We sell studio and lecture-hall video equipment from a catalogue to universities, schools and small production rooms.
They want a servo pan-tilt camera head on a short pedestal, so that one operator can aim several cameras from a desk.

1. Volume: 400 a year. Works cost: 1,600 euros at most.
2. Load: 4 kg of camera and lens, the camera up to 85 mm wide, with a 1/4-20 screw socket on its centreline. The usual zoom lens reaches 250 mm ahead of that screw and puts the balance point about 100 mm ahead of it. With a small lens the camera balances over the screw, 50 mm above its seat. Both must work at every aim.
3. Some cameras have a 7 mm locating socket 14 mm ahead of the screw; others have the 5 mm pin hole of ISO 1222.
4. Travel: at least ±135 degrees of pan and ±85 of tilt, at 30 and 25 degrees a second under full load, on stands up to 5 degrees out of level.
5. It returns to a stored shot within 0.2 degrees and holds its aim with the supply cut.
6. A push of 80 N in any direction at the camera's screw does no damage.
7. Body with pedestal: at most 320 mm high and 160 mm deep, without plugs. Nothing of the bare head reaches more than 220 mm from the pan axis. Mass: at most 4.5 kg.
8. It fits our stands' 3/8-16 screw.
9. Supply: 12 V DC, 16 W for the head, plus up to 1 A for camera and lens. Commands come by RS-422.
10. Two 75 ohm BNC sockets and a round 6-pole socket go on the fixed part; a 12-pole lens and a 20-pole camera socket go on the moving part. No cable may cross the pan joint outside.
11. Indoor use, dry but dusty. At most 40 dB(A) at 1 m.
12. Wear in the drives can be taken up with hand tools while the camera stays on.

**Design reasoning**

**A load that sits off the axis**

The lens decides the layout. It reaches 250 mm ahead of the camera's screw, so if I pivot it at its balance point, 150 mm still swings down in front. In a yoke that lens must clear the pan drive. My pan spindle ends 202 mm above the floor, so the pivot would stand at 352 mm, over the 320 allowed. I hang the camera beside the housing instead, on one arm. The tilt axis can then lie at 257 mm, crossing the pan axis, and the lens swings down past the pedestal.

The camera's screw goes 119 mm to the side and 102 mm behind the tilt axis. The usual lens then balances almost on the axis. A seat halfway forward would halve the worst torque but load the worm all day with the common lens, so I let the motor pay for the rare case. With a small lens, 40 N acts about 103 mm from the axis, 4.1 N m. I size for 40 N at the screw itself: 40 x 0.1215 = 4.9 N m, plus about 0.15 for the cradle and 0.2 for a felt seal, 5.2 in all. The tilt drive is rated at 5.5. At the small lens's real balance point about 1 N m of that stays free, and reaching full speed in a quarter of a second takes about 0.2.

Pan carries no weight on a level stand. At 5 degrees of lean, 40 N at up to 170 mm asks 0.6 N m, and reaching full speed in a quarter of a second adds about 0.3. I rate it at 1.5 N m.

The 80 N push is the structural case. On tilt it gives 80 x 0.1215 + 4.2 = 13.9 N m. On pan it gives 80 x 0.170 + 0.6 = 14.2 N m.

**One drive, folded, used twice**

The head must hold its aim without power. A belt or a plain gear train would need a brake on each axis; a single-start worm does not. Its lead angle is atan(1.25/15) = 4.8 degrees. I buy worm and throated bronze wheel as a matched pair for 15 N m, module 1.25, 36 teeth, at 30 mm centres. That saves hobbing a throat and grinding a thread for 800 pairs a year, and both axes take the same pair, carrier, gears and guard. This is where the cost target bites hardest.

A motor in line with the worm doesn't fit. The worm's carrier ends 25.5 mm from the axis and the motor is 75 mm long, together 100 mm, against 80 for half the permitted depth. So the motor lies folded back over the worm and drives it through a 40:40 spur pair. One gear is brass and the other acetal, for quiet running, and a sintered nylon guard keeps leads out.

The motors are 22 mm coreless types with planetary heads, 28:1 for pan and 35:1 for tilt, so the totals are 1008:1 and 1260:1. At 18 mN m an ampere and an assumed 30% efficiency, tilt takes 5.5 / (0.018 x 1260 x 0.3) = 0.81 A. The driver's limit of 1.25 A gives 8.5 N m. That lies below the wheel's rating and below the motor's continuous 1.67 A, so a stall hurts neither.

Each carrier slides on a dowel. An M5 screw with a 60 degree cone pushes it into mesh by 0.8 x tan 30 = 0.46 mm a turn, and two screws lock it. For pan these are reached from under the deck with the side cover off; for tilt, through three plugged holes with the lens turned down.

For stored shots each output has its own potentiometer. Twelve bits over 340 degrees would give steps of 5 arcminutes, so the board has a 16-bit converter. The tilt sensor rides on the shaft, held from turning by a spring-steel tether. The pan sensor runs on a split anti-backlash gear, because cables fill the spindle.

**Two joints and the frame between them**

Pan turns on a fixed hollow steel spindle in two 6805 bearings, 32 mm apart. The inner spacer is 0.1 mm shorter than the outer, so the locknut preloads them. The wheel's key is a low one, 4 mm high: it leaves 1 mm of steel over the 13 mm bore, where a normal 6 mm key, sunk 3.5 mm, would leave none.

Tilt has two 6003 bearings, 41 mm apart, with the wheel between them. One sits in the frame and the other in a doweled bridge.

The frame carries both drives and the camera, and the shell takes only hand loads and the felt's drag, so the head can be run and set in the open. Both are sand-cast in A356. Milling the shell from solid would start from 88 x 137 x 136 mm, 4.4 kg of aluminium, and 400 a year is thin for a die-casting tool. Casting asks for draft, 3.5 mm shell walls and 1.5 mm of stock on the frame's machined faces. Panels and cover are laser-cut 5052 sheet; base, neck and cradle are 6061, milled or turned. The pedestal is a sawn tube welded between two plates, 16 mm off the pan axis.

The cradle is a 5 mm arm, a 5 mm rail and a tapered shelf. From the camera's screw to the tips of the rail's screws there are 49 mm, room for a camera 98 mm wide. Spare holes move the cradle 14 mm forward or 12 mm up. A 7 mm stud is meant to keep the camera from turning, and a 4.9 mm pin for the ISO hole is stowed under the shelf.

**Cables through a turning spindle**

The travel is limited, so I need no slip ring. Supply, commands and two thin coaxial lines lie in a slack coil of two and a half turns in the base, rise through the spindle and plug into the board. They have 0.53 m free between clips, so 150 degrees of pan twists them by at most 283 degrees a metre. None of the head's own leads crosses the tilt joint: the camera's leads hang in a loop to the housing's sockets.

Microswitches end the travel at ±150 and ±95 degrees, and steel pins stand 8 degrees further on.

**Putting it together**

The base gets its spindle and harness first, then the neck and frame go over it. Pan wheel, tilt shaft and bridge follow, and the worm carriers only once their wheels run in both bearings. Board and plugs are tried before the shell slides on from the hub side. For service the side cover opens on all the plugs. To take off the shell, the socket panel and the cradle come off first, the cradle with its hub by one screw.

**What holds, and what I still have to test**

- Volume: met by castings, sheet and machined parts without expensive tooling. Cost: not costed; the parts must be priced against the 1,600 euros before release. The shared drive set, the bought worm pairs and the sand castings serve it.
- Load, 4 kg: met by the drives' ratings, 5.5 N m against 5.2 on tilt and 1.5 against 0.9 on pan; at its limit of 1.25 A tilt manages with 19% efficiency. Camera width: met, 98 mm against 85. Pin hole: met, by the 4.9 mm pin. Locating socket: open, since the stud, 14 mm ahead of the screw, is drawn at a full 7 mm and must be turned smaller to go in.
- Travel: missed. The head turns ±150 and ±95 degrees, but cameras that reach more than about 50 mm behind their screw, looking steeply up, can meet the plugs in the base, and the brief doesn't rule them out. Before release the cables there must get right-angle plugs, which the model doesn't have. An 85 mm wide camera passes 119 - 42.5 = 76.5 mm from the pan axis and the sockets' panel stands at 40, so plug and cable have less than 36 mm. Whether they fit in that, and how long a camera they then let pass, has to be worked out.
- Speed: to be tested. Tilt needs 5250 rpm, which takes 0.018 x 550 = 9.9 of the 12 V and leaves little for winding and driver: 2.1 V at 0.81 A, so 2.6 ohms in all. The motor's data must show that before release, or tilt needs another winding or ratio.
- Stored shots: to be tested. Backlash of 0.04 mm at 22.5 mm radius is 0.10 degrees, and I expect the sensors within 0.05.
- Holding without power: to be tested, with vibration. It rests on friction in the worm.
- Push of 80 N: to be tested. On paper the wheel sees 14.2 of its 15 N m, and the worm's bearing 14.2 / 0.0225 = 630 N of its 1 kN.
- Size: met. The body is 288.5 mm high of 320 and 142 deep of 160 over its sockets, and the shelf's corner sweeps under 195 mm of 220.
- Mass: I budget 3.7 kg and the pieces add up to about 4.0 of the 4.5 allowed, so met, to be confirmed on the scales.
- Stand thread, sockets, RS-422 and no outside cable at the pan joint: met, with two BNC and the 6-pole on the base and the other two on the housing.
- Power: both motors at rated load take 1.09 A, 13 W, and with the electronics the head takes 1.3 A, 15.6 of its 16 W. That isn't shown until the assumed 30% is measured on a loaded drive. Camera and lens get their 1 A from the same 12 V, through a fuse of their own that holds 1.2 A at 50 C: met.
- Noise and dust: to be tested.
- Taking up wear with the camera on: met, with angled keys, since an 85 mm wide camera leaves 37 mm beside the shell.

Some weak spots stay open. There is no slip clutch, so nobody may aim the head by hand; the buyer must say whether users can keep to that, or each axis needs one. Dust is kept out by shields, narrow gaps and felt, not by tight seals. With a camera on, the head won't stand unless it is screwed down: on a table it would tip over, camera and all. So a yellow plate on the base, on the camera's side, says to screw the head down before the camera goes on. It only warns, so I have to ask whether heads are ever used on tables; if so, the foot must grow.

design.py (build123d, millimetres) builds the pieces and their assembly, and ends with product, the parts list, where each made piece names the folder of its shop programs. Its other words: bodies: what moves as one, the first standing still; joins: how the copies of a body hold; joints: a tree, each at 0 in the pose drawn; couples: gears, screws, belts and cables; followers: pushed along until they touch; cables: drawn only; order: each copy with the way it comes from, and how far; show: about six seconds of the product at work; stands: false if it is held, hung or bolted down; mounted: what a wall, door or bench holds; yearly: how many are made in a year; spec: the ratings, loads, sizes and flows of such a product; drives: what moves each axis; tools: tool points with their payload. Part 1 of 4:

FILE: design.py
"""Servo pan-tilt head for a 4 kg broadcast camera, on its pedestal."""
import functools
from math import acos, asin, atan2, cos, degrees, hypot, pi, radians, sin, tan

from build123d import *

# ---------------------------------------------------------------- axes
PAN_POSE, TILT_POSE = -8, 30
PAN_TRAVEL, TILT_TRAVEL = 150, 95                # each way from the middle
OVERRUN = 8                                      # from the end of travel to the stop pins
TILT_Z = 257
SHEET = 1.52                                     # panels, cover and the potentiometer's bracket
PLATE = 3.04                                     # worm caps
PITCH = {2: 0.4, 2.5: 0.45, 3: 0.5, 4: 0.7, 5: 0.8, 6: 1}
CLEAR = {2: 2.2, 2.5: 2.7, 3: 3.4, 4: 4.5, 5: 5.5, 6: 6.6}
CSK = {2: 3.8, 2.5: 4.7, 4: 8.96, 5: 11.2}       # heads of ISO 7046 (M2, M2.5) and ISO 10642
LEAD_IN = 0.4
SLIP = 0.02                                      # comes off a shaft or pilot that is put in by hand
TIGHT = 0.006                                    # goes onto a journal that turns in its bearing (k5)
PRESSED = 0.02                                   # the hole of a pressed pin, and the seat of a key, are this much under size
DOWEL_SHIFT = 0.5                                # of two dowels one stands in a round hole, the other in a slot this much longer than wide
SHIM = 0.5                                       # chosen at assembly, to take the end play out of a pair of bearings


def ring(count, radius, start=0.0):
    return [(radius * cos(radians(start + 360 * k / count)), radius * sin(radians(start + 360 * k / count))) for k in range(count)]


def polar(radius, angle, centre=(0, 0)):
    return centre[0] + radius * cos(radians(angle)), centre[1] + radius * sin(radians(angle))


def square(half_x, half_y, centre=(0, 0)):
    return [(centre[0] + a * half_x, centre[1] + b * half_y) for a, b in ((-1, -1), (1, -1), (1, 1), (-1, 1))]


# ---------------------------------------------------------------- pedestal and base
FOOT_W, FOOT_T, FOOT_R = 82, 10, 3
POST_D, POST_WALL, POST_Y, POST_H, POST_SEAT, POST_PLAY = 34.925, 3.175, -16, 45, 1.5, 0.2
LUG_D, LUG_H, LUG_CHAMFER = 6, 3, 1.5            # four lugs centre the post for welding
LUGS = [(x, y + POST_Y) for x, y in ring(4, (POST_D + POST_PLAY + LUG_D) / 2, 45)]
TRIPOD_D, TRIPOD_PITCH = 9.525, 25.4 / 16        # 3/8-16 UNC tripod thread, ISO 1222
BASE_W, BASE_H, BASE_R, BASE_EDGE = 80, 30, 4, 2
TOP_PLATE_Z = FOOT_T + POST_H
BASE_Z = TOP_PLATE_Z + FOOT_T
BASE_TOP = BASE_Z + BASE_H
BASE_SCREWS = square(33, 33)
BASE_WALL, BASE_FRONT, BASE_ROOF, BASE_BOSS, BASE_INNER_R = 3, 6.5, 6, 12.5, 5
BASE_PANEL_W, BASE_PANEL_H, BASE_PANEL_R, SEAM = 56, 25.4, 1.3, 0.3
BASE_PANEL_SCREWS = square(24.8, 8.6, (0, BASE_PANEL_H / 2))
BNC_AT, CONTROL_AT = [(-17.5, 14), (-2, 9)], (15.3, 13.3)
BNC_THREAD, BNC_ROOM, BNC_BACK = 10, 14.5, 11
WINDOW_DEPTH, PANEL_TAP = 12, 8.5
CHANNEL_W = 8                                    # it joins the windows, so that the panel goes on with its harness made up
# round connectors: flange, its height, barrel, its height, thread, length behind the face, contacts
CONTROL_PLUG = (17.5, 3.5, 13, 9.3, 14, 14, 6)
LENS_SOCKET = (15, 1.5, 12.4, 5, 11, 12, 12)
CAMERA_SOCKET = (19, 1.5, 16, 6.3, 14, 13, 20)
NUT_ROOM = 4                                     # a window is this much wider than the thread
THREAD_FLAT = 0.7                                # a flat on each connector's thread keeps it from turning in its panel
WARNING_W, WARNING_H, WARNING_T, WARNING_Z = 60, 20, 0.5, BASE_Z + 14   # with a camera on, the head tips over unless it is screwed down

# ---------------------------------------------------------------- the drive set of both axes
# Its frame: z is the joint's axis, z = 0 the machined seat, and the worm lies along y on the -x side.
WORM_MODULE, WHEEL_TEETH, WORM_PITCH_D, WORM_BACKLASH = 1.25, 36, 15, 0.04
WORM_LEAD = pi * WORM_MODULE
WORM_X, WORM_Z = -(WORM_MODULE * WHEEL_TEETH + WORM_PITCH_D) / 2, 13
SPUR_MODULE, SPUR_TEETH, SPUR_BACKLASH, SPUR_FACE, SPUR_L, SPUR_HUB, SPUR_Y = 0.6, 40, 0.05, 6, 11, 12, 28
MOTOR_LEAN = 7.5
MOTOR_X, MOTOR_Z = polar(SPUR_MODULE * SPUR_TEETH, 90 + MOTOR_LEAN, (WORM_X, WORM_Z))
MOTOR_D, MOTOR_L, MOTOR_PILOT, MOTOR_SHAFT, MOTOR_SHAFT_L, MOTOR_Y, FLAT = 22, 75, 10, 4, 16, 22.5, 0.5
GEARHEAD_L, ENCODER_L = 24, 6
MOTOR_SCREWS = ring(3, 8.5, 30)
MOTOR_OUTLET = {"Pan": 270, "Tilt": 290}
CROSS_PIN, PIN_AT = 2, 8.5                       # cross pin and set screw lie this far from the gear's face
SEAT_D, HUB_D, WHEEL_FACE = 20, 28, 9
RIM_LOW, RIM_HIGH = WORM_Z - WHEEL_FACE / 2, WORM_Z + WHEEL_FACE / 2
STACK_Z, WHEEL_TOP = 3, 30                       # what sits on the wheel's key lies between these
WHEEL_KEY, HUB_KEY = (6, 4, 20), (4, 4, 16)      # width, height, length; the wheel's is DIN 6885-3, low because the spindle is hollow
KEY_DEPTH, KEY_RISE, STOCK_KEYWAY = 2.5, 1.8, 2.8   # in the shafts, in the made hubs, and in the wheel: DIN 6885-1, 6 wide for a bore of 20
B_PAN, B_TILT, B_WORM = (25, 37, 7, 28.8), (17, 35, 10, 22.8), (6, 19, 6, 10.2)   # bore, outside, width, inner ring
CHEEK_IN, CHEEK_OUT, CHEEK_TOP, CARRIER_BASE = 17.5, 25.5, 25, 5.5
CARRIER_FRONT, CARRIER_BACK, CARRIER_RELIEF, MOTOR_PLATE_R, WORM_LIP = -18, -46, 26, 12, 13
# A carrier's two lock screws and its adjuster go in from behind the seat: for pan from under the deck, for tilt through key holes in the shell.
CHEEK_SCREWS, CHEEK_TAP, CARRIER_HOLE, WALL_HEAD, WALL_SINK = [(-41.5, s * (CHEEK_IN + CHEEK_OUT) / 2) for s in (-1, 1)], 8.5, 4.6, 8, 6
DOWEL, GUIDE_PLAY, GUIDE_END, GUIDE_L = 4, 0.05, 1.5, 10
# The adjuster is threaded in the frame. Its cone bears on the wheel's side of a conical seat in the carrier, so it pushes the worm into mesh
# against the teeth's separating force: a tenth of a turn inward takes out 0.034 of backlash.
ADJUSTER_AT, ADJUSTER, ADJUSTER_L, ADJUSTER_SOCKET = (-39, 0), 5, 10, (2.5, 3)   # socket: across flats, depth
CONE_ANGLE, CONE_TIP, CONE_IN, CONE_OFFSET, CONE_PILOT = 60, 1.2, 1.9, 0.4, 1.5   # how far it stands in the carrier, and the seat behind it
CONE_SLOPE = tan(radians(CONE_ANGLE / 2))
CONE_SEAT_AT, CONE_SEAT = (ADJUSTER_AT[0] - CONE_OFFSET, 0), CONE_TIP + 2 * (CONE_IN * CONE_SLOPE + CONE_OFFSET)
CAP_SCREWS, CAP_R, CAP_EAR, CAP_HOLE, CAP_TAP = ring(2, 12, 48), 10, 3.5, 11.5, 6.8
# The worm slides onto its seat, clear of the bearing's journal, and stands between the shaft's shoulder and the near bearing; a set screw on a flat turns it.
THREAD_L, WORM_BORE, WORM_HUB, WORM_NECK, WORM_NECK_L = 18, 8, 14, 11.5, 2
WORM_SHANK, WORM_STUB, WORM_SCREW_AT, WORM_FLAT_L = 10, 5, -14.5, 5
GUARD_PLAY, GUARD_WALL, GUARD_LID, GUARD_DOME, GUARD_MOUTH = 0.7, 1, 36, 41, 15   # y of its lid and of its domes over the hubs; its opening on the frame
GUARD_SCREWS, GUARD_HOLE, GUARD_TAP = [(-43, 22), (-20.5, 27)], 2.4, 7
CAM_R, CAM_LOBE, CAM_T, CAM_SCREW, CAM_TOP, CAM_RAMP, CAM_LEAD = 17.5, 19, 6, 2.5, 14, 10, 2   # the last three in degrees
SLEEVE_D = HUB_D - 0.05                          # the cams turn on it until they are set
SWITCH_X, SWITCH_Y, SWITCH_Z, SWITCH_W, SWITCH_L, SWITCH_T, ROLLER_R = 25.2, -5, 18, 6.5, 12.8, 5.8, 2.4
SWITCH_HOLES = [(SWITCH_X + 5, SWITCH_Y + s * 3.25) for s in (-1, 1)]
LEVER_PIVOT = (SWITCH_X - 0.9, SWITCH_Y - 5)
SWITCH_WAY = {"Pan": 280, "Tilt": 90}
BLOCK_X, BLOCK_W, BLOCK_L, BLOCK_R, BLOCK_HOLE, BLOCK_HEAD, BLOCK_SINK = 31.5, 11, 29, 2, 4, 7, 3.7
BLOCK_SCREWS = [(BLOCK_X, SWITCH_Y + s * 9.5) for s in (-1, 1)]
POT_D, POT_H, POT_PILOT, POT_SHAFT, POT_SHAFT_L, POT_SCREWS = 22, 10, 10, 4, 16.5, ring(2, 8)
SENSOR_MODULE, SENSOR_TEETH, SENSOR_FACE, POT_HUB = 0.5, 64, 3, 11
POT_Y, POT_FACE, POT_WAY = SENSOR_MODULE * SENSOR_TEETH, 20, -45   # the pan potentiometer's lead leaves it beside the gear guard

# ---------------------------------------------------------------- pan joint
NECK_D, NECK_Z, NECK_SHOULDER = 71, BASE_TOP + 0.5, 151.5
DECK_UNDER, DECK_Z = 159, 165
SKIRT_D, SKIRT_TOP, SPIGOT_D, PILOT_D, PILOT_H, PAN_LIP = 65, 119.5, 62, 44, 2, 34
PILOT_RELIEF = 0.2                               # the neck seats on its shoulder, and its pilot ends short of the frame
NECK_SCREWS = ring(4, 26, 45)
NECK_POCKETS, POCKET_D, POCKET_DEPTH = [polar(25.5, a + s * 16) for a in (0, 90, 180) for s in (-1, 1)], 11, 30   # lightening
PAN_BEARINGS = (122, DECK_UNDER + PILOT_H - B_PAN[2])
# The outer spacer is faced so that the frame nips both outer rings. The inner one is faced to the pair's measured end play, about this much
# shorter, so that the locknut preloads the bearings back to back; its collar keeps it in line for the spindle
PRELOAD, CENTRING_D, CENTRING_L = 0.1, PAN_LIP - 0.6, 13
SPINDLE_PILOT, FLANGE_D, FLANGE_T, SPINDLE_BORE, SPINDLE_ROOM = 24, 44, 6, 13, 19
SPINDLE_FOOT, SPINDLE_ROOM_TOP, SPINDLE_TOP = BASE_TOP - 5, 155, DECK_Z + WHEEL_TOP + 7
SPINDLE_SCREWS = ring(4, 17.5, 45)
PAN_KEY_WAY = 180
STOP_R, STOP_D, STOP_L, STOP_IN = 27, 5, 22, 8
STOP_ANGLE = PAN_TRAVEL + OVERRUN + 2 * degrees(asin(STOP_D / 2 / STOP_R))
BASE_STOPS, NECK_STOP = [polar(STOP_R, 270 + s * STOP_ANGLE) for s in (-1, 1)], polar(STOP_R, 270)
CONTROL_D, COAX_D, LINER_BORE, LINER_L = 3, 1.8, 12, 55   # the harness's plugs pass the liner
COIL_R, COIL_TURNS, COIL_LOW, HARNESS_BEND, HARNESS_Y = 22, 2.5, BASE_Z + 3.5, 11, -2   # its slack, which the pan winds up and lets out
CLIP_ARM, CLIP_LOOP, CLIP_W, CLIP_T = 7.5, 5, 7, 2   # a P-clip holds it at each end
BASE_CLIP = (COIL_R + CLIP_ARM, 0)

# ---------------------------------------------------------------- shell and cover
RIM_X, SHELL_X, SHELL_HALF, SHELL_FLOOR, SHELL_EAVES, SHELL_TOP = -48, 39.5, 68.5, 152.5, 273, 288.5
SHELL_CORNER, SHELL_EDGE, DRAFT, KNEE_Z, LEAN = 7.5, 5, 1, 216, 9
SHELL_WALL, SHELL_FILLET, RIB_R, RIM_STOCK = 3.5, 2, 4, 2
COVER_Y, COVER_LOW, COVER_UP, COVER_BEND, COVER_TAP = 63.5, 157.5, 54.5, 2, 10   # far in the corners: the cast ribs pass the board by 2.8
KEY_HOLE, BLANK_HEAD, BLANK_T, BLANK_L, BLANK_GRIP = 6, 8, 0.6, 3, 0.4   # for the tilt carrier's screws, shut by blanking plugs
NOTCH_W, HUB_HOLE, PAD_D = 65, 28, 13
TAB_W, TAB_R, TAB_TIP, TAB_RELIEF = NOTCH_W - 1, SPIGOT_D / 2 + 1, -12, 1.6   # the cover's tab closes the notch up to the neck
SHELL_SCREWS = square(45, 29, (0, 205))
PANEL_AT, PANEL_W, PANEL_H, PANEL_R, PANEL_Y, PANEL_PAD = (16.3, 189), 30, 48.6, 5, -66, 4.5
PANEL_SCREWS = square(9.5, 19)
LENS_AT, CAMERA_AT = (0, 11.5), (0, -9.5)

# ---------------------------------------------------------------- frame
WALL_X, WEB_X, FRAME_X, FRAME_HALF, FRAME_EAVES, FRAME_TOP = 23, 27.5, 35, 51, 271, 281
STOCK, FRAME_DRAFT, FRAME_R = 1.5, 2, 4
DECK_TIP, DECK_TIP_HALF, DECK_ROOT_HALF, DECK_FACED, WALL_FACED = -46, 30, 50, 17, 182.5
WINDOW_HALF, WINDOW_LOW, WINDOW_TOP = 16, 171, 213
FRAME_POCKETS = [(30, 46.5, 183, 228), (27, 38, 233, 266)]   # y from, to, z from, to; on both sides
TILT_LIP = 30
CLIP_Y, CLIP_Z, STANDOFF_L = 26, 199, 18
POT_BRACKET_W, POT_LEAF, POT_BRACKET_TOP, POT_BRACKET_SCREW, BEND_R = 22, 12, 204.5, 38, 1.6   # the cams' lobes pass 2 from its edge
LEAD_CLIP_Y, LEAD_CLIP_LOOP = -21, 3.2           # two P-clips keep the pan switches' leads on the wall; the other shares the bracket's screw
# Two ties hold four leads on the pan motor: each lead's diameter, and its angle round the motor
TIED = {"Camera": (4, 80), "Lens": (3, 96), "Pan": (2.5, 110), "Tilt": (2.5, 122)}
TIES_Y, TIE_W, TIE_T, TIE_HEAD = (-14, 10), 3.6, 1, (6, 4.5, 6)

# ---------------------------------------------------------------- tilt joint
SPACER_L, SPACER_D, BRIDGE_TOP, BRIDGE_BOSS, BRIDGE_HALF, BRIDGE_W, BRIDGE_LEG, BRIDGE_STEP, BRIDGE_ARM = 1, 26, 51.5, 42, 50, 24, 10, 29, 41
INNER_BEARING, BRIDGE_Z, BRIDGE_HEADS = WHEEL_TOP + SPACER_L, 32, 37
NUT_Z, NUT_H = INNER_BEARING + B_TILT[2], 5
BRIDGE_SEAT, BRIDGE_NOTCH = NUT_Z + SHIM - BRIDGE_Z, (10, 45.5)   # the notch lets a key reach the coupling screw: x and z where it starts
BRIDGE_DOWELS = [(0, s * (BRIDGE_HALF - BRIDGE_LEG / 2)) for s in (-1, 1)]
BRIDGE_SCREWS = square(7.5, BRIDGE_HALF - BRIDGE_LEG / 2)
# The tilt potentiometer rides on the shaft. Its plate is a spring tether, screwed to a pad at one end of the bridge and free of the rest.
TETHER_T, TETHER_LEAF, TETHER_BAR, TETHER_GAP, TETHER_FOOT = 0.46, 1, 4, 1.5, 7
BRIDGE_PAD, BRIDGE_RELIEF = 20.5, 1.5            # y where the pad starts, and how far the rest lies under it
POT_PLATE_SCREWS = [(s * 5.5, BRIDGE_PAD + TETHER_FOOT / 2) for s in (-1, 1)]
FINGER_HUB, FINGER_R, FINGER_W, FINGER_T, FINGER_PIN_R, FINGER_PIN_OUT = 35, 24.5, 8, 6.35, 22, 7
FINGER_BLANK = 7.94                              # plate, faced on both sides: the finger's thickness sets the wheel's throat on the worm
FINGER_STOP = TILT_TRAVEL + OVERRUN + degrees(asin((FINGER_W + DOWEL) / 2 / FINGER_PIN_R))
FINGER_PINS = [polar(FINGER_PIN_R, s * FINGER_STOP) for s in (-1, 1)]
COLLAR_D, SHAFT_END, COUPLING_D, COUPLING_Z, COUPLING_SCREW, POT_BORE_L = 22.5, 50, 11, 47.8, 2.5, 16

# ---------------------------------------------------------------- hub and cradle; x as in the head, y and z from the tilt axis
DRAG_W, DRAG_T, DRAG_SCREWS, WASHER_D, WASHER_T, FELT_SQUEEZE = 34, 2.66, square(12.8, 12.8), 43, 3, 0.5
DRAG_SEAT_D, DRAG_X = 49, SHELL_X + 0.4          # a cast boss, faced to size from the pads that sit on the frame
DISC_D, DISC_X, DISC_T = 60, DRAG_X + DRAG_T + WASHER_T - FELT_SQUEEZE, 10.5
HUB_BOSS, HUB_SEAT, HUB_SPIGOT, END_D, END_T, HUB_KEY_X = 26, 52, 24, 20, 4, 36
HUB_SCREWS = ring(4, 18, 45)
ARM_X, ARM_T, ARM_R, ARM_REAR, ARM_FRONT = 56, 5, 25, -75, 12
RAIL_X, RAIL_T, RAIL_REAR, RAIL_FRONT, RAIL_TOP, RAIL_LOW, RAIL_CHAMFER = ARM_X + ARM_T, 5, -120, -20, -50, -78, 2.5
RAIL_MID = (RAIL_TOP + RAIL_LOW) / 2
RAIL_HOLES = [(-33 - 14 * k, RAIL_MID) for k in range(4)]   # the spare two shift the cradle fore and aft
RAIL_SCREWS = RAIL_HOLES[::2]                    # their tips stand 4 mm out of the rail
ARM_HOLES = [(y, z + rise) for rise in (0, 12) for y, z in RAIL_SCREWS]   # the upper pair raises it
SHELF_X, SHELF_TIP, SHELF_W, SHELF_Z, SHELF_TIP_T, SHELF_R = RAIL_X + RAIL_T, 135, 44, -66, 5, 4
SHELF_Y = RAIL_REAR + SHELF_W / 2
SHELF_SCREWS = [(SHELF_Y + s * 10, (SHELF_Z + RAIL_LOW) / 2) for s in (-1, 1)]
SHELF_DOWELS = [(SHELF_Y + s * 17.5, (SHELF_Z + RAIL_LOW) / 2) for s in (-1, 1)]
SHELF_TAP, SHELF_DOWEL, SHELF_DOWEL_DEPTH = 15, 3, 8
CAMERA_D, CAMERA_PITCH, CAMERA_PROUD = 6.35, 25.4 / 20, 4.5   # 1/4-20 UNC camera screw, ISO 1222
CAMERA_HOLES, STUD_HOLES = [(108, -102), (119, -102)], [(119, -88), (108, -88), (108, -114)]
KNOB_D, KNOB_H, KNOB_SEAT, KNOB_ROOM, CLIP_GROOVE, COIN_SLOT = 18, 12, 5.5, 18.6, (4, 0.8), (2.4, 2.5)
PAD_X, PAD_T, PAD_R, PAD_MARGIN, PAD_SLOT, PAD_HOLE = 87, 1, 3, 0.5, 10, 5.5
STUD_D, STUD_H, STUD_THREAD = 7, 6.5, 6          # it keeps a camera with a socket of this size from turning
VIDEO_PIN_D, VIDEO_PIN_H, VIDEO_PIN_THREAD = 4.9, 4, 5   # it takes the stud's place for the 5 mm pin hole of ISO 1222
STOWAGE, STOWAGE_Z, STOWAGE_D, STOWAGE_TAP = (80, SHELF_Y), SHELF_Z - 9.5, 10, 7.3   # until then it is kept under the shelf

# ---------------------------------------------------------------- control board; its x and y lie along the head's x and z
BOARD_X, BOARD_Z, BOARD_T, BOARD_R = -2, 212, 1.6, 3
BOARD_HOLES = square(14, 40)
BOARD_BACK, BOARD_LOW, BOARD_TOP, BOARD_EDGE, BOARD_STEP, BOARD_TIP = 20, -48, 54, -28, 3, -43   # its tip follows the cover's slope
BRACKET_Y, BOARD_LIFT, BRACKET_H, BRACKET_TIP, BRACKET_WINDOW = 61.5, 6, 92, 20, (22, 66, 6)
BRACKET_T, BRACKET_BEND = 2.28, 2.28             # it takes the push and pull of the plugs
BRACKET_SCREWS, BRACKET_EAR = [(42.5, 213), (42.5, 239.5)], (37, 209, 244, 52)   # ear: y, z from, to; y of the flange beside it
BRACKET_PASS = 2                                 # a notch in the flange passes the frame's cast edge, below its faced wall
SERIES = {"PH": (1, 4.5, 8), "PHD": (2, 5, 8.8)}   # JST: rows, width, height with the plug
PLUG_PITCH, PLUG_ENDS, PLUG_GRIP = 2, 3.9, 2     # length beyond the end pins; how far the plug stands out of its header
# All plugs stand at the open side. Beside the gears they point out of the board's edge; above the gears they stand upright, with room in front.
EDGE_PLUGS = {"J8": ("PH", 4, -41), "J6": ("PH", 3, -29), "J1": ("PHD", 8, -17), "J10": ("PH", 4, -4)}   # series, ways, y
UPRIGHT_PLUGS = {"J3": ("PHD", 12), "J2": ("PHD", 10), "J4": ("PH", 6), "J5": ("PH", 6), "J9": ("PH", 4), "J7": ("PH", 3)}
EDGE_INSET, UPRIGHT_INSET, UPRIGHT_FROM, UPRIGHT_PITCH = 5, 9, 8.5, 8


def board_tip(y):
    return BOARD_TIP + (y - BOARD_STEP) * tan(radians(LEAN))


# series, ways, x, y, whether it lies at the edge
PLUGS = {**{name: (series, ways, BOARD_EDGE + EDGE_INSET, y, True) for name, (series, ways, y) in EDGE_PLUGS.items()},
         **{name: (*kind, board_tip(y) + UPRIGHT_INSET, y, False) for k, (name, kind) in enumerate(UPRIGHT_PLUGS.items()) for y in [UPRIGHT_FROM + k * UPRIGHT_PITCH]}}


# ---------------------------------------------------------------- half sections of the turned pieces: (diameter, z[, chamfer]), z rising
def bush_profile(outside, bore, length, edge=0.3):
    return [(outside, 0, edge), (outside, length, edge)], [(bore, 0, edge), (bore, length, edge)]


def gear_tip(module, teeth):
    return module * (teeth + 2)


def spur_profile(bore):
    tip = gear_tip(SPUR_MODULE, SPUR_TEETH)
    return [(tip, 0), (tip, SPUR_FACE), (SPUR_HUB, SPUR_FACE), (SPUR_HUB, SPUR_L, LEAD_IN)], [(bore, 0, 0.3), (bore, SPUR_L, 0.3)]


WHEEL_TIP, WORM_TIP, WORM_ROOT = gear_tip(WORM_MODULE, WHEEL_TEETH) + WORM_MODULE, WORM_PITCH_D + 2 * WORM_MODULE, WORM_PITCH_D - 2.5 * WORM_MODULE
THROAT_R, GAP_R = WORM_PITCH_D / 2 - WORM_MODULE, WORM_PITCH_D / 2 + 1.25 * WORM_MODULE   # the wheel's tips and roots, from the worm's axis
WORM_END = SHIM - CHEEK_OUT
NEAR_SHOULDER, FAR_SHOULDER = WORM_END + B_WORM[2], CHEEK_IN
WORM_SEAT_END = NEAR_SHOULDER + 0.3              # short of the bearing, which so holds the worm against the shoulder
SEAT_END = WHEEL_TOP - 0.5                       # short of the sleeve's face, so that the nut clamps the wheel
BEARING_END = PAN_BEARINGS[1] + B_PAN[2]
NECK_TOP = BEARING_END - PILOT_RELIEF
SPACER_H = PAN_BEARINGS[1] - PAN_BEARINGS[0] - B_PAN[2]
SHAFT_START = WALL_X - DISC_X - DISC_T
HUB_START, HUB_END = WALL_X + B_TILT[2], ARM_X + END_T + 0.5
PAN_THREAD, TILT_THREAD, NUT_PITCH = DECK_Z + WHEEL_TOP - 0.5, NUT_Z - 0.5, 1   # where the locknuts' threads end
SCREW_TIP = KNOB_SEAT + PAD_T + CAMERA_PROUD

POST = bush_profile(POST_D, POST_D - 2 * POST_WALL, POST_H + POST_SEAT, 0)
SPINDLE = ([(SPINDLE_PILOT - SLIP, SPINDLE_FOOT, 0.5), (SPINDLE_PILOT - SLIP, BASE_TOP), (FLANGE_D, BASE_TOP, 0.5), (FLANGE_D, BASE_TOP + FLANGE_T, 0.5),
            (HUB_D, BASE_TOP + FLANGE_T), (HUB_D, PAN_BEARINGS[0]), (B_PAN[0], PAN_BEARINGS[0]), (B_PAN[0], BEARING_END - 0.5, 1),
            (SEAT_D - SLIP, BEARING_END - 0.5), (SEAT_D - SLIP, SPINDLE_TOP, 0.8)],
           [(SPINDLE_ROOM, SPINDLE_FOOT, 0.5), (SPINDLE_ROOM, SPINDLE_ROOM_TOP), (SPINDLE_BORE, SPINDLE_ROOM_TOP + (SPINDLE_ROOM - SPINDLE_BORE) / 2 / tan(radians(70))),
            (SPINDLE_BORE, SPINDLE_TOP, 1.2)])
NECK = ([(NECK_D, NECK_Z, 0.3), (NECK_D, NECK_SHOULDER, 0.5), (SPIGOT_D, NECK_SHOULDER), (SPIGOT_D, DECK_UNDER, 0.3), (PILOT_D - SLIP, DECK_UNDER), (PILOT_D - SLIP, NECK_TOP, 0.3)],
        [(SKIRT_D, NECK_Z, 0.5), (SKIRT_D, SKIRT_TOP), (PAN_LIP, SKIRT_TOP, 0.3), (PAN_LIP, PAN_BEARINGS[0]), (B_PAN[1], PAN_BEARINGS[0]), (B_PAN[1], NECK_TOP, 0.5)])
INNER_L = SPACER_H - PRELOAD
CENTRING_Z = (INNER_L - CENTRING_L) / 2
INNER_SPACER = ([(HUB_D, 0, 0.2), (HUB_D, CENTRING_Z), (CENTRING_D, CENTRING_Z, 1), (CENTRING_D, CENTRING_Z + CENTRING_L, 1), (HUB_D, CENTRING_Z + CENTRING_L), (HUB_D, INNER_L, 0.2)],
                [(B_PAN[0] + 0.1, z, 0.5) for z in (0, INNER_L)])
OUTER_SPACER = bush_profile(B_PAN[1] - 0.1, PAN_LIP, SPACER_H)
WHEEL_SPACER = bush_profile(HUB_D, SEAT_D + 0.1, DECK_Z + STACK_Z - BEARING_END + PRELOAD)
SENSOR_TIP, SENSOR_L = gear_tip(SENSOR_MODULE, SENSOR_TEETH), RIM_LOW - STACK_Z
SENSOR_GEAR = ([(SENSOR_TIP, 0), (SENSOR_TIP, SENSOR_FACE), (HUB_D, SENSOR_FACE), (HUB_D, SENSOR_L, 0.3)], [(SEAT_D, z, 0.3) for z in (0, SENSOR_L)])
SLEEVE_L = WHEEL_TOP - RIM_HIGH
CAM_SLEEVE = bush_profile(SLEEVE_D, SEAT_D, SLEEVE_L, LEAD_IN)
WORM_JOURNAL, TILT_JOURNAL = B_WORM[0] + TIGHT, B_TILT[0] + TIGHT
NECK_END = -THREAD_L / 2 - WORM_NECK_L
WORM_HUB_PROFILE = [(WORM_HUB, NEAR_SHOULDER, 1.5), (WORM_HUB, NECK_END, 0.3), (WORM_NECK, NECK_END), (WORM_NECK, 0)]
MESH_ADJUSTER = ([(ADJUSTER, CONE_IN - ADJUSTER_L, 0.5), (ADJUSTER, CONE_IN - (ADJUSTER - CONE_TIP) / 2 / CONE_SLOPE), (CONE_TIP, CONE_IN)], [])
SOCKET_PILOT = (ADJUSTER_SOCKET[0], ADJUSTER_SOCKET[1] + 1)   # the drilled hole leaves room for the broach's chips
WORM_SHAFT = ([(WORM_JOURNAL, WORM_END, 0.3), (WORM_JOURNAL, WORM_SEAT_END), (WORM_BORE - SLIP, WORM_SEAT_END, 0.3), (WORM_BORE - SLIP, THREAD_L / 2),
               (WORM_SHANK, THREAD_L / 2), (WORM_SHANK, FAR_SHOULDER), (WORM_JOURNAL, FAR_SHOULDER), (WORM_JOURNAL, SPUR_Y, 0.2),
               (WORM_STUB - SLIP, SPUR_Y), (WORM_STUB - SLIP, SPUR_Y + SPUR_L, 0.3)], [])
PINION, WORM_SPUR = spur_profile(MOTOR_SHAFT), spur_profile(WORM_STUB)
TILT_SHAFT = ([(B_TILT[0] - SLIP, SHAFT_START, 0.5), (B_TILT[0] - SLIP, -B_TILT[2]), (TILT_JOURNAL, -B_TILT[2]), (TILT_JOURNAL, 0), (COLLAR_D, 0), (COLLAR_D, RIM_LOW - FINGER_T),
               (SEAT_D - SLIP, RIM_LOW - FINGER_T), (SEAT_D - SLIP, SEAT_END, 0.5), (TILT_JOURNAL, SEAT_END), (TILT_JOURNAL, TILT_THREAD), (B_TILT[0], TILT_THREAD),
               (B_TILT[0], NUT_Z + NUT_H, 0.6), (COUPLING_D, NUT_Z + NUT_H), (COUPLING_D, SHAFT_END, 0.3)], [])
END_TAP, HUB_KEY_Z = 17, WALL_X - HUB_KEY_X - HUB_KEY[2]
TILT_KEYSEATS = [(SEAT_D, STACK_Z, WHEEL_KEY), (B_TILT[0], HUB_KEY_Z, HUB_KEY)]
TILT_SPACER = bush_profile(SPACER_D, B_TILT[0] + 0.1, SPACER_L, 0)
HUB = ([(COLLAR_D, HUB_START), (COLLAR_D, HUB_START + 1), (HUB_BOSS, HUB_START + 1, 0.5), (HUB_BOSS, DISC_X), (DISC_D, DISC_X, 0.8), (DISC_D, DISC_X + DISC_T, 0.8),
        (HUB_SEAT, DISC_X + DISC_T), (HUB_SEAT, ARM_X), (HUB_SPIGOT - SLIP, ARM_X), (HUB_SPIGOT - SLIP, HUB_END, LEAD_IN)],
       [(B_TILT[0], HUB_START, LEAD_IN), (B_TILT[0], ARM_X), (END_D + 0.4, ARM_X), (END_D + 0.4, HUB_END, 0.3)])
END_WASHER = ([(END_D, 0, 0.3), (END_D, END_T, 0.3)], [(CLEAR[5], 0), (CLEAR[5], END_T, (CSK[5] - CLEAR[5]) / 2)])
CAMERA_SCREW = ([(KNOB_D, -KNOB_H, 0.5), (KNOB_D, 0, 0.5), (CAMERA_D, 0), (CAMERA_D, SCREW_TIP, 0.9)], [])
STUD = ([(4, -PAD_T - STUD_THREAD, 0.5), (4, -PAD_T), (PAD_HOLE - 0.3, -PAD_T), (PAD_HOLE - 0.3, 0), (STUD_D, 0), (STUD_D, STUD_H, 1.5)], [])
VIDEO_PIN = ([(4, -PAD_T - VIDEO_PIN_THREAD, 0.5), (4, -PAD_T), (VIDEO_PIN_D, -PAD_T), (VIDEO_PIN_D, VIDEO_PIN_H, 0.5)], [])
STUD_SLOT = (1.2, 1.5)                           # width, depth
# grooves, and reliefs for threads and ground seats: (diameter, from, width)
SPINDLE_GROOVES = [(B_PAN[0] - 0.4, PAN_BEARINGS[0], 1.5), (SEAT_D - 0.4, BEARING_END - 0.5, 1.5), (SEAT_D - 1.5, PAN_THREAD - 1.5, 1.5)]
TILT_GROOVES = [(B_TILT[0] - 0.4, -1.5, 1.5), (B_TILT[0] - 0.4, SEAT_END, 1.5), (B_TILT[0] - 1.5, TILT_THREAD - 1.5, 1.5)]
WORM_GROOVES = [(B_WORM[0] - 0.4, WORM_SEAT_END - 0.8, 0.8), (WORM_BORE - 0.4, THREAD_L / 2 - 0.8, 0.8), (B_WORM[0] - 0.4, FAR_SHOULDER, 0.8)]
SCREW_GROOVES = [(CLIP_GROOVE[0], KNOB_SEAT + 0.05, CLIP_GROOVE[1])]
PIN_GROOVES = [(3, -PAD_T - 1.3, 1.3)]
STUD_GROOVES = PIN_GROOVES + [(5, 1.5, 2)]


# ---------------------------------------------------------------- sketches and features that many pieces share
def contour(profile, inside=False):
    """A half section as (radius, z) points, with its chamfers."""
    rows = [(r[0] / 2, r[1], r[2] if len(r) > 2 else 0) for r in profile]
    beyond = 1 if inside else -1
    rows = [(rows[0][0] + beyond, rows[0][1], 0), *rows, (rows[-1][0] + beyond, rows[-1][1], 0)]
    points = []
    for before, (r, z, edge), after in zip(rows, rows[1:], rows[2:]):
        for other in (before, after) if edge else ((r, z),):
            far = hypot(other[0] - r, other[1] - z) or 1
            points.append((r + (other[0] - r) * edge / far, z + (other[1] - z) * edge / far))
    return points


def half_section(outside, inside=()):
    bore = contour(inside, True)[::-1] if inside else [(0, outside[-1][1]), (0, outside[0][1])]
    with BuildSketch(Plane.XZ) as section:
        Polygon(*contour(outside), *bore, align=None)
    return section.sketch


def groove_sections(grooves):
    with BuildSketch(Plane.XZ) as sections:
        for diameter, start, width in grooves:
            with Locations((diameter / 2, start)):
                Rectangle(diameter, width, align=Align.MIN)
    return sections.sketch


def gear_outline(module, teeth, backlash, plane, turn=0.0):
    """Involute teeth of 20 degrees, one of them on +x."""
    pitch = module * teeth / 2
    base, root, tip = pitch * cos(radians(20)), pitch - 1.25 * module, pitch + module
    involute = lambda r: tan(acos(base / r)) - acos(base / r) if r > base else 0
    half = lambda r: degrees((pi * module / 2 - backlash) / 2 / pitch + involute(pitch) - involute(r))
    radii = (root, (root + tip) / 2, tip)
    with BuildSketch(plane) as outline:
        with BuildLine():
            for k in range(teeth):
                at = turn + 360 * k / teeth
                rising, falling = ([polar(r, at + side * half(r)) for r in radii] for side in (-1, 1))
                ThreePointArc(*rising)
                Line(rising[-1], falling[-1])
                ThreePointArc(*falling)
                Line(falling[0], polar(root, at + 360 / teeth - half(root)))
        make_face()
    return outline.sketch


def keyway(bore, key, rise=KEY_RISE):
    """The hub's keyway, along +x."""
    with BuildSketch() as slot:
        Rectangle(bore / 2 + rise, key[0], align=(Align.MIN, Align.CENTER))
    return slot.sketch


def key_outline(start, key, tight=PRESSED):
    """A keyseat is P9: its key sits tight."""
    width, _, length = key
    with BuildSketch() as outline:
        with Locations((0, start + length / 2)):
            SlotOverall(length, width - tight, rotation=90)
    return outline.sketch


def keyseat(diameter, start, key):
    return Plane.YZ.offset(diameter / 2 - KEY_DEPTH) * key_outline(start, key)


def dowel_slot(dowel, at, way):
    """For the second of two dowels; way: the angle of the line on which both stand."""
    with BuildSketch() as outline:
        with Locations(at):
            SlotCenterToCenter(DOWEL_SHIFT, dowel + GUIDE_PLAY, rotation=way)
    return outline.sketch


def bore(diameter, depth, mouth=0.0, point=0.0):
    """A hole from z = 0 downward, with a 90 degree mouth of that diameter; point: the diameter of the drill whose tip ends it."""
    rows = [(0, 0), (mouth / 2, 0), (diameter / 2, (diameter - mouth) / 2)] if mouth else [(0, 0), (diameter / 2, 0)]
    rows += [(diameter / 2, -depth)] + [(point / 2, -depth)] * (0 < point < diameter) + [(0, -depth - point / 2 / tan(radians(70)))]
    with BuildPart() as hole:
        with BuildSketch(Plane.XZ):
            Polygon(*rows, align=None)
        revolve(axis=Axis.Z)
    return hole.part


def tapped(size, depth):
    return bore(size, depth, point=size - PITCH[size])


def places(plane, points):
    return [plane.location * Pos(*point) for point in points]


def facing_x(x, way=1):
    """The plane at x with its normal along +x or -x; its points are (y, z), or (z, y) for -x."""
    return Plane.YZ.offset(x) if way > 0 else Plane.ZY.offset(-x)


def facing_front(y):
    return Plane.XZ.offset(-y)


def facing_down(z):
    """Its points are (y, x)."""
    return Plane.YX.offset(-z)


def swapped(points):
    return [(b, a) for a, b in points]


def d_hole(thread, play=0.1):
    """For a connector's thread, whose flat is on top."""
    with BuildSketch() as hole:
        Circle(thread / 2 + play)
        split(bisect_by=Plane.XZ.offset(THREAD_FLAT - play - thread / 2))
    return hole.sketch


def turned(outside, inside=()):
    with BuildPart() as piece:
        revolve(half_section(outside, inside), Axis.Z)
    return piece.part


# ---------------------------------------------------------------- pedestal and base
def make_foot_plate():
    with BuildPart() as foot:
        with BuildSketch():
            RectangleRounded(FOOT_W, FOOT_W, FOOT_R)
        extrude(amount=FOOT_T)
        with BuildSketch(Plane.XY.offset(FOOT_T)):
            with Locations(*LUGS):
                Circle(LUG_D / 2)
        extrude(amount=LUG_H)
        chamfer(foot.edges().group_by(Axis.Z)[-1], LUG_CHAMFER)
        with Locations((0, POST_Y)):
            Hole(TRIPOD_D / 2)
    return foot.part


def make_post():
    with BuildPart() as post:
        revolve(half_section(*POST), Axis.Z)
    return post.part


def make_top_plate():
    with BuildPart() as plate:
        with BuildSketch():
            RectangleRounded(BASE_W, BASE_W, BASE_R)
        extrude(amount=FOOT_T)
        with Locations(*places(facing_down(0), [(POST_Y, 0)])):
            add(bore(POST_D + POST_PLAY, POST_SEAT), mode=Mode.SUBTRACT)   # seat of the post
        with Locations(*BASE_SCREWS):
            Hole(3)
    return plate.part


def base_room():
    inner = BASE_W / 2 - BASE_WALL
    with BuildSketch() as room:
        with Locations((0, (BASE_FRONT - BASE_WALL) / 2)):
            Rectangle(2 * inner, BASE_W - BASE_WALL - BASE_FRONT)
        with Locations(*square(BASE_W / 2, BASE_W / 2)):
            RectangleRounded(2 * BASE_BOSS, 2 * BASE_BOSS, 1.5, mode=Mode.SUBTRACT)
        front = BASE_FRONT - BASE_W / 2
        fillet(room.vertices().filter_by(lambda v: abs(v.X) > inner - 0.1 or v.Y > inner - 0.1), BASE_INNER_R)
        fillet(room.vertices().filter_by(lambda v: abs(v.Y - front) < 0.1), 4.2)
    return room.sketch


def base_panel_outline(gap=0.0):
    with BuildSketch() as outline:
        Rectangle(BASE_PANEL_W + 2 * gap, BASE_PANEL_H + gap, align=(Align.CENTER, Align.MIN))
        fillet(outline.vertices().group_by(Axis.Y)[-1], BASE_PANEL_R + gap)   # the cutter's corners
    return outline.sketch


BASE_WINDOWS = [(at, BNC_ROOM) for at in BNC_AT] + [(CONTROL_AT, CONTROL_PLUG[4] + NUT_ROOM)]


def make_base():
    seat = facing_front(SHEET - BASE_W / 2)
    with BuildPart() as base:
        with BuildSketch():
            RectangleRounded(BASE_W, BASE_W, BASE_R)
        extrude(amount=BASE_H)
        fillet(base.edges().group_by(Axis.Z)[-1], BASE_EDGE)
        extrude(base_room(), BASE_H - BASE_ROOF, mode=Mode.SUBTRACT)
        extrude(seat * base_panel_outline(SEAM), SHEET, mode=Mode.SUBTRACT)
        for at, window in BASE_WINDOWS:
            with Locations(*places(seat, [at])):
                add(bore(window, WINDOW_DEPTH), mode=Mode.SUBTRACT)
        with BuildSketch(seat):
            for (start, _), (end, _) in zip(BASE_WINDOWS, BASE_WINDOWS[1:]):
                SlotCenterPoint((Vector(start) + Vector(end)) / 2, end, CHANNEL_W)
        extrude(amount=-WINDOW_DEPTH, mode=Mode.SUBTRACT)
        with Locations(*places(seat, BASE_PANEL_SCREWS)):
            add(tapped(2.5, PANEL_TAP), mode=Mode.SUBTRACT)
        top = Plane.XY.offset(BASE_H)
        for points, diameter, depth in ((BASE_SCREWS, CLEAR[6], BASE_H), (SPINDLE_SCREWS, CLEAR[4], BASE_ROOF), ([BASE_CLIP], 3, BASE_ROOF)):
            with Locations(*places(top, points)):
                Hole(diameter / 2, depth)
        for points, diameter in (([(0, 0)], SPINDLE_PILOT), (BASE_STOPS, STOP_D - PRESSED)):
            with Locations(*places(top, points)):
                add(bore(diameter, BASE_ROOF, diameter + 2 * LEAD_IN), mode=Mode.SUBTRACT)
    return base.part


def make_base_panel():
    with BuildPart() as panel:
        with BuildSketch():
            add(base_panel_outline())
            with Locations(*BNC_AT):
                add(d_hole(BNC_THREAD), mode=Mode.SUBTRACT)
            with Locations(CONTROL_AT):
                add(d_hole(CONTROL_PLUG[4]), mode=Mode.SUBTRACT)
        extrude(amount=SHEET)
        with Locations(*places(Plane.XY.offset(SHEET), BASE_PANEL_SCREWS)):
            CounterSinkHole(CLEAR[2.5] / 2, CSK[2.5] / 2, counter_sink_angle=90)
    return panel.part


# ---------------------------------------------------------------- pan joint
def make_spindle():
    with BuildPart() as spindle:
        revolve(half_section(*SPINDLE), Axis.Z)
        revolve(groove_sections(SPINDLE_GROOVES), Axis.Z, mode=Mode.SUBTRACT)
        extrude(keyseat(SEAT_D, DECK_Z + STACK_Z, WHEEL_KEY), WHEEL_KEY[1], mode=Mode.SUBTRACT)
        with Locations(*places(facing_down(BASE_TOP), SPINDLE_SCREWS)):
            Hole(2, FLANGE_T)
    return spindle.part


def make_neck():
    with BuildPart() as neck:
        revolve(half_section(*NECK), Axis.Z)
        with Locations(*NECK_SCREWS):
            Hole(CLEAR[4] / 2, 2 * DECK_UNDER)
        with Locations(*places(facing_down(SKIRT_TOP), swapped([NECK_STOP]))):
            add(bore(STOP_D - PRESSED, STOP_IN + 1.5, point=STOP_D - PRESSED), mode=Mode.SUBTRACT)
        with Locations(*places(facing_down(SKIRT_TOP), swapped(NECK_POCKETS))):
            add(bore(POCKET_D, POCKET_DEPTH, point=POCKET_D), mode=Mode.SUBTRACT)
    return neck.part


def make_inner_spacer():
    with BuildPart() as spacer:
        revolve(half_section(*INNER_SPACER), Axis.Z)
    return spacer.part


def make_outer_spacer():
    with BuildPart() as spacer:
        revolve(half_section(*OUTER_SPACER), Axis.Z)
    return spacer.part


def make_wheel_spacer():
    with BuildPart() as spacer:
        revolve(half_section(*WHEEL_SPACER), Axis.Z)
    return spacer.part


def make_sensor_gear():
    with BuildPart() as gear:
        revolve(half_section(*SENSOR_GEAR), Axis.Z)
        extrude(gear_outline(SENSOR_MODULE, SENSOR_TEETH, SPUR_BACKLASH, Plane.XY.offset(-1)), SENSOR_L + 2, mode=Mode.INTERSECT)
        extrude(keyway(SEAT_D, WHEEL_KEY), SENSOR_L, mode=Mode.SUBTRACT)
    return gear.part


# ---------------------------------------------------------------- drive set
def make_worm_shaft():
    with BuildPart() as shaft:
        revolve(half_section(*WORM_SHAFT), Axis.Z)
        revolve(groove_sections(WORM_GROOVES), Axis.Z, mode=Mode.SUBTRACT)
        with Locations((WORM_BORE / 2 - FLAT, 0, WORM_SCREW_AT)):
            Box(WORM_BORE, WORM_BORE, WORM_FLAT_L, align=(Align.MIN, Align.CENTER, Align.CENTER), mode=Mode.SUBTRACT)
        with Locations(*places(facing_x(0), [(0, SPUR_Y + PIN_AT)])):
            Hole((CROSS_PIN - PRESSED) / 2, WORM_SHANK)
    return shaft.part


def make_cam_sleeve():
    with BuildPart() as sleeve:
        revolve(half_section(*CAM_SLEEVE), Axis.Z)
        extrude(keyway(SEAT_D, WHEEL_KEY), SLEEVE_L, mode=Mode.SUBTRACT)
    return sleeve.part


def tangent(point, centre, radius, side):
    """Where a line from the point touches the circle."""
    way, far = degrees(atan2(point[1] - centre[1], point[0] - centre[0])), hypot(point[0] - centre[0], point[1] - centre[1])
    return polar(radius, way + side * degrees(acos(radius / far)), centre)


def carrier_outline():
    motor, front, back = (MOTOR_X, MOTOR_Z), (CARRIER_FRONT, CHEEK_TOP), (CARRIER_BACK, 0)
    a, b = tangent(front, motor, MOTOR_PLATE_R, 1), tangent(back, motor, MOTOR_PLATE_R, -1)
    with BuildSketch() as outline:
        with BuildLine():
            Polyline(b, back, (CARRIER_FRONT, 0), front, a)
            ThreePointArc(a, polar(MOTOR_PLATE_R, 90, motor), b)
        make_face()
    return outline.sketch


def guide_outline():
    with BuildSketch() as outline:
        with Locations((WORM_X - GUIDE_END + GUIDE_L / 2, 0)):
            SlotCenterToCenter(GUIDE_L, DOWEL + GUIDE_PLAY)
    return outline.sketch


CAP_HOLES = [(WORM_X + x, WORM_Z - y) for x, y in CAP_SCREWS]
MOTOR_HOLES = [(MOTOR_X + x, MOTOR_Z - y) for x, y in MOTOR_SCREWS]


def make_worm_carrier():
    """It slides on a dowel. The adjuster's cone pushes it toward the wheel, and two screws through oversize holes in the frame lock it."""
    near, plate = facing_front(-CHEEK_OUT), facing_front(MOTOR_Y)
    corner = (Align.CENTER, Align.MIN, Align.MIN)
    with BuildPart() as carrier:
        extrude(near * carrier_outline(), -2 * CHEEK_OUT)
        with Locations((WORM_X, -CHEEK_OUT, CHEEK_TOP)):
            Box(60, CHEEK_OUT + MOTOR_Y, 40, align=corner, mode=Mode.SUBTRACT)
        with Locations((WORM_X, -CHEEK_IN, CARRIER_BASE)):
            Box(60, 2 * CHEEK_IN, 40, align=corner, mode=Mode.SUBTRACT)
        Cylinder(CARRIER_RELIEF, 2 * CHEEK_TOP, mode=Mode.SUBTRACT)
        with Locations(*places(near, [(WORM_X, WORM_Z)])):
            add(bore(B_WORM[1], CHEEK_OUT + FAR_SHOULDER + B_WORM[2], B_WORM[1] + 0.6), mode=Mode.SUBTRACT)
            Hole(WORM_LIP / 2, 2 * CHEEK_OUT)
        with Locations(*places(near, CAP_HOLES)):
            add(tapped(2.5, CAP_TAP), mode=Mode.SUBTRACT)
        with Locations(*places(plate, [(MOTOR_X, MOTOR_Z)])):
            Hole(MOTOR_PILOT / 2, CHEEK_OUT - MOTOR_Y)
        with Locations(*places(plate, MOTOR_HOLES)):
            Hole(CLEAR[2] / 2, CHEEK_OUT - MOTOR_Y)
        with Locations(*places(facing_front(CHEEK_OUT), GUARD_SCREWS)):
            add(tapped(2, GUARD_TAP), rotation=(180, 0, 0), mode=Mode.SUBTRACT)
        extrude(guide_outline(), CARRIER_BASE, mode=Mode.SUBTRACT)
        with Locations(*places(facing_down(0), swapped(CHEEK_SCREWS))):
            add(tapped(4, CHEEK_TAP), mode=Mode.SUBTRACT)
        with Locations(*places(facing_down(0), swapped([CONE_SEAT_AT]))):
            CounterSinkHole(CONE_PILOT / 2, CONE_SEAT / 2, CARRIER_BASE, CONE_ANGLE)
    return carrier.part


def make_mesh_adjuster():
    """A set screw with a slim cone; z = 0 is the carrier's seat."""
    flats, deep = ADJUSTER_SOCKET
    end = facing_down(CONE_IN - ADJUSTER_L)
    with BuildPart() as adjuster:
        revolve(half_section(*MESH_ADJUSTER), Axis.Z)
        with BuildSketch(Plane.XY.offset(end.origin.Z)):
            RegularPolygon(flats / 2, 6, major_radius=False)
        extrude(amount=deep, mode=Mode.SUBTRACT)
        with Locations(end):
            add(bore(*SOCKET_PILOT, flats + 0.5, flats), mode=Mode.SUBTRACT)
    return adjuster.part

def make_gear_guard():
    """It shuts both spur gears in, so that no lead can touch them; the frame closes its mouth."""
    centres, foot = [(WORM_X, WORM_Z), (MOTOR_X, MOTOR_Z)], facing_front(CHEEK_OUT)
    rim, dome = gear_tip(SPUR_MODULE, SPUR_TEETH) / 2 + GUARD_PLAY, SPUR_HUB / 2 + 1
    with BuildPart() as guard:
        with BuildSketch(foot):
            SlotCenterPoint((Vector(centres[0]) + Vector(centres[1])) / 2, centres[1], 2 * (rim + GUARD_WALL))
            with Locations(*GUARD_SCREWS):
                Circle(GUARD_HOLE / 2, mode=Mode.SUBTRACT)
        extrude(amount=CHEEK_OUT - GUARD_LID)
        with BuildSketch(foot):
            with Locations(*centres):
                Circle(dome + GUARD_WALL)
        extrude(amount=CHEEK_OUT - GUARD_DOME)
        with BuildSketch(foot):
            with Locations(*centres):
                Circle(rim)
            with Locations((WORM_X, 0)):
                Rectangle(GUARD_MOUTH, WORM_Z)
        extrude(amount=CHEEK_OUT - GUARD_LID + GUARD_WALL, mode=Mode.SUBTRACT)
        with BuildSketch(foot):
            with Locations(*centres):
                Circle(dome)
        extrude(amount=CHEEK_OUT - GUARD_DOME + GUARD_WALL, mode=Mode.SUBTRACT)
        split(bisect_by=Plane.XY.offset(0.5))
    return guard.part


def make_worm_cap():
    with BuildPart() as cap:
        with BuildSketch() as outline:
            Circle(CAP_R)
            SlotCenterPoint((0, 0), CAP_SCREWS[0], 2 * CAP_EAR)
            fillet(outline.vertices().filter_by(lambda v: abs(hypot(v.X, v.Y) - CAP_R) < 0.01 and abs(v.Y) > 0.01), 2)
            Circle(CAP_HOLE / 2, mode=Mode.SUBTRACT)
            with Locations(*CAP_SCREWS):
                Circle(CLEAR[2.5] / 2, mode=Mode.SUBTRACT)
        extrude(amount=PLATE)
    return cap.part


def make_motor_pinion():
    with BuildPart() as pinion:
        revolve(half_section(*PINION), Axis.Z)
        extrude(gear_outline(SPUR_MODULE, SPUR_TEETH, SPUR_BACKLASH, Plane.XY.offset(-1)), SPUR_L + 2, mode=Mode.INTERSECT)
        with Locations(*places(facing_x(SPUR_HUB / 2), [(0, PIN_AT)])):
            add(bore(3, SPUR_HUB / 2), mode=Mode.SUBTRACT)
    return pinion.part


def make_worm_spur_gear():
    with BuildPart() as gear:
        revolve(half_section(*WORM_SPUR), Axis.Z)
        extrude(gear_outline(SPUR_MODULE, SPUR_TEETH, SPUR_BACKLASH, Plane.XY.offset(-1)), SPUR_L + 2, mode=Mode.INTERSECT)
        with Locations(*places(facing_x(SPUR_HUB / 2), [(0, PIN_AT)])):
            add(bore(CROSS_PIN, SPUR_HUB), mode=Mode.SUBTRACT)
    return gear.part


def make_limit_cam():
    foot = CAM_TOP + CAM_RAMP
    with BuildPart() as cam:
        with BuildSketch():
            with BuildLine():
                ThreePointArc(polar(CAM_LOBE, -CAM_TOP), (CAM_LOBE, 0), polar(CAM_LOBE, CAM_TOP))
                ThreePointArc(polar(CAM_R, foot), (-CAM_R, 0), polar(CAM_R, -foot))
                for side in (-1, 1):
                    Line(polar(CAM_LOBE, side * CAM_TOP), polar(CAM_R, side * foot))
            make_face()
            Circle(HUB_D / 2, mode=Mode.SUBTRACT)
        extrude(amount=CAM_T)
        with Locations(*places(facing_x(CAM_LOBE), [(0, CAM_T / 2)])):
            add(bore(CAM_SCREW, CAM_LOBE / 2), mode=Mode.SUBTRACT)
    return cam.part


SWITCH_TAP = 7


def make_switch_block():
    """Oversize holes let it be set toward the cams."""
    top = Plane.XY.offset(SWITCH_Z)
    with BuildPart() as block:
        with BuildSketch():
            with Locations((BLOCK_X, SWITCH_Y)):
                RectangleRounded(BLOCK_W, BLOCK_L, BLOCK_R)
        extrude(amount=SWITCH_Z)
        with Locations(*places(top, BLOCK_SCREWS)):
            CounterBoreHole(BLOCK_HOLE / 2, BLOCK_HEAD / 2, BLOCK_SINK)
        with Locations(*places(top, SWITCH_HOLES)):
            add(tapped(2, SWITCH_TAP), mode=Mode.SUBTRACT)
    return block.part


# ---------------------------------------------------------------- frame
def arched(half, floor, eaves, top, corner):
    with BuildSketch() as outline:
        with BuildLine():
            Polyline((-half, eaves), (-half, floor), (half, floor), (half, eaves))
            ThreePointArc((half, eaves), (0, top), (-half, eaves))
        make_face()
        fillet(outline.vertices(), corner)
    return outline.sketch


@functools.cache
def frame_casting():
    """As it leaves the sand: parted at the web, with stock on both faces of wall and deck."""
    parting, face, slope = facing_x(WEB_X), WALL_X - STOCK, tan(radians(DRAFT))
    under, over = (DECK_UNDER - STOCK - (WEB_X - DECK_TIP) * slope), (DECK_Z + STOCK + (face - DECK_TIP) * slope)
    outline = arched(FRAME_HALF, under, FRAME_EAVES, FRAME_TOP, FRAME_R)
    with BuildSketch(parting) as window:
        with Locations((0, (WINDOW_LOW + WINDOW_TOP) / 2)):
            RectangleRounded(2 * WINDOW_HALF, WINDOW_TOP - WINDOW_LOW, FRAME_R)
    with BuildPart() as deck:
        with BuildSketch(Plane.XZ) as side:
            Polygon((WEB_X, under), (WEB_X, over + FRAME_R), (face + 0.1, over + FRAME_R), (face + 0.1, over), (DECK_TIP, DECK_Z + STOCK), (DECK_TIP, DECK_UNDER - STOCK), align=None)
            fillet(side.vertices().sort_by_distance((face, over, 0))[0], 3)
        extrude(amount=FRAME_HALF, both=True)
        with BuildSketch() as plan:
            Polygon((WEB_X, -DECK_ROOT_HALF), (WEB_X, DECK_ROOT_HALF), (DECK_TIP, DECK_TIP_HALF), (DECK_TIP, -DECK_TIP_HALF), align=None)
            fillet(plan.vertices().group_by(Axis.X)[0], 6)
        extrude(amount=TILT_Z, mode=Mode.INTERSECT)
    with BuildPart() as pockets:
        for y0, y1, z0, z1 in FRAME_POCKETS:
            with BuildSketch(parting):
                with Locations(*[(s * (y0 + y1) / 2, (z0 + z1) / 2) for s in (-1, 1)]):
                    RectangleRounded(y1 - y0, z1 - z0, 5)
            extrude(amount=FRAME_X + 2 * STOCK - WEB_X, taper=-FRAME_DRAFT)
        fillet(pockets.edges().group_by(Axis.X)[0], 2.5)
    with BuildPart() as casting:
        extrude(parting * outline, FRAME_X + STOCK - WEB_X, taper=FRAME_DRAFT)
        extrude(parting * outline, face - WEB_X, taper=FRAME_DRAFT)
        add(deck.part)
        for way in (-1, 1):
            extrude(window.sketch, way * 12, taper=-FRAME_DRAFT, mode=Mode.SUBTRACT)
        add(pockets.part, mode=Mode.SUBTRACT)
    return casting.part


def spun(points, angle):
    return [polar(hypot(x, y), degrees(atan2(y, x)) + angle) for x, y in points]


def on_wall(points):
    """Points of the tilt drive as (y, z) of the head."""
    return [(y, TILT_Z + x) for x, y in points]


DECK_TAPS = {ADJUSTER: [ADJUSTER_AT], 4: NECK_SCREWS, 3: spun(BLOCK_SCREWS, SWITCH_WAY["Pan"])}
WALL_TAPS = {ADJUSTER: on_wall([ADJUSTER_AT]), 4: on_wall(BRIDGE_SCREWS),
             3: on_wall(spun(BLOCK_SCREWS, SWITCH_WAY["Tilt"])) + BRACKET_SCREWS + [(y, CLIP_Z) for y in (LEAD_CLIP_Y, CLIP_Y, POT_BRACKET_SCREW)]}
WALL_DOWELS = on_wall([(WORM_X, 0)] + BRIDGE_DOWELS + FINGER_PINS)
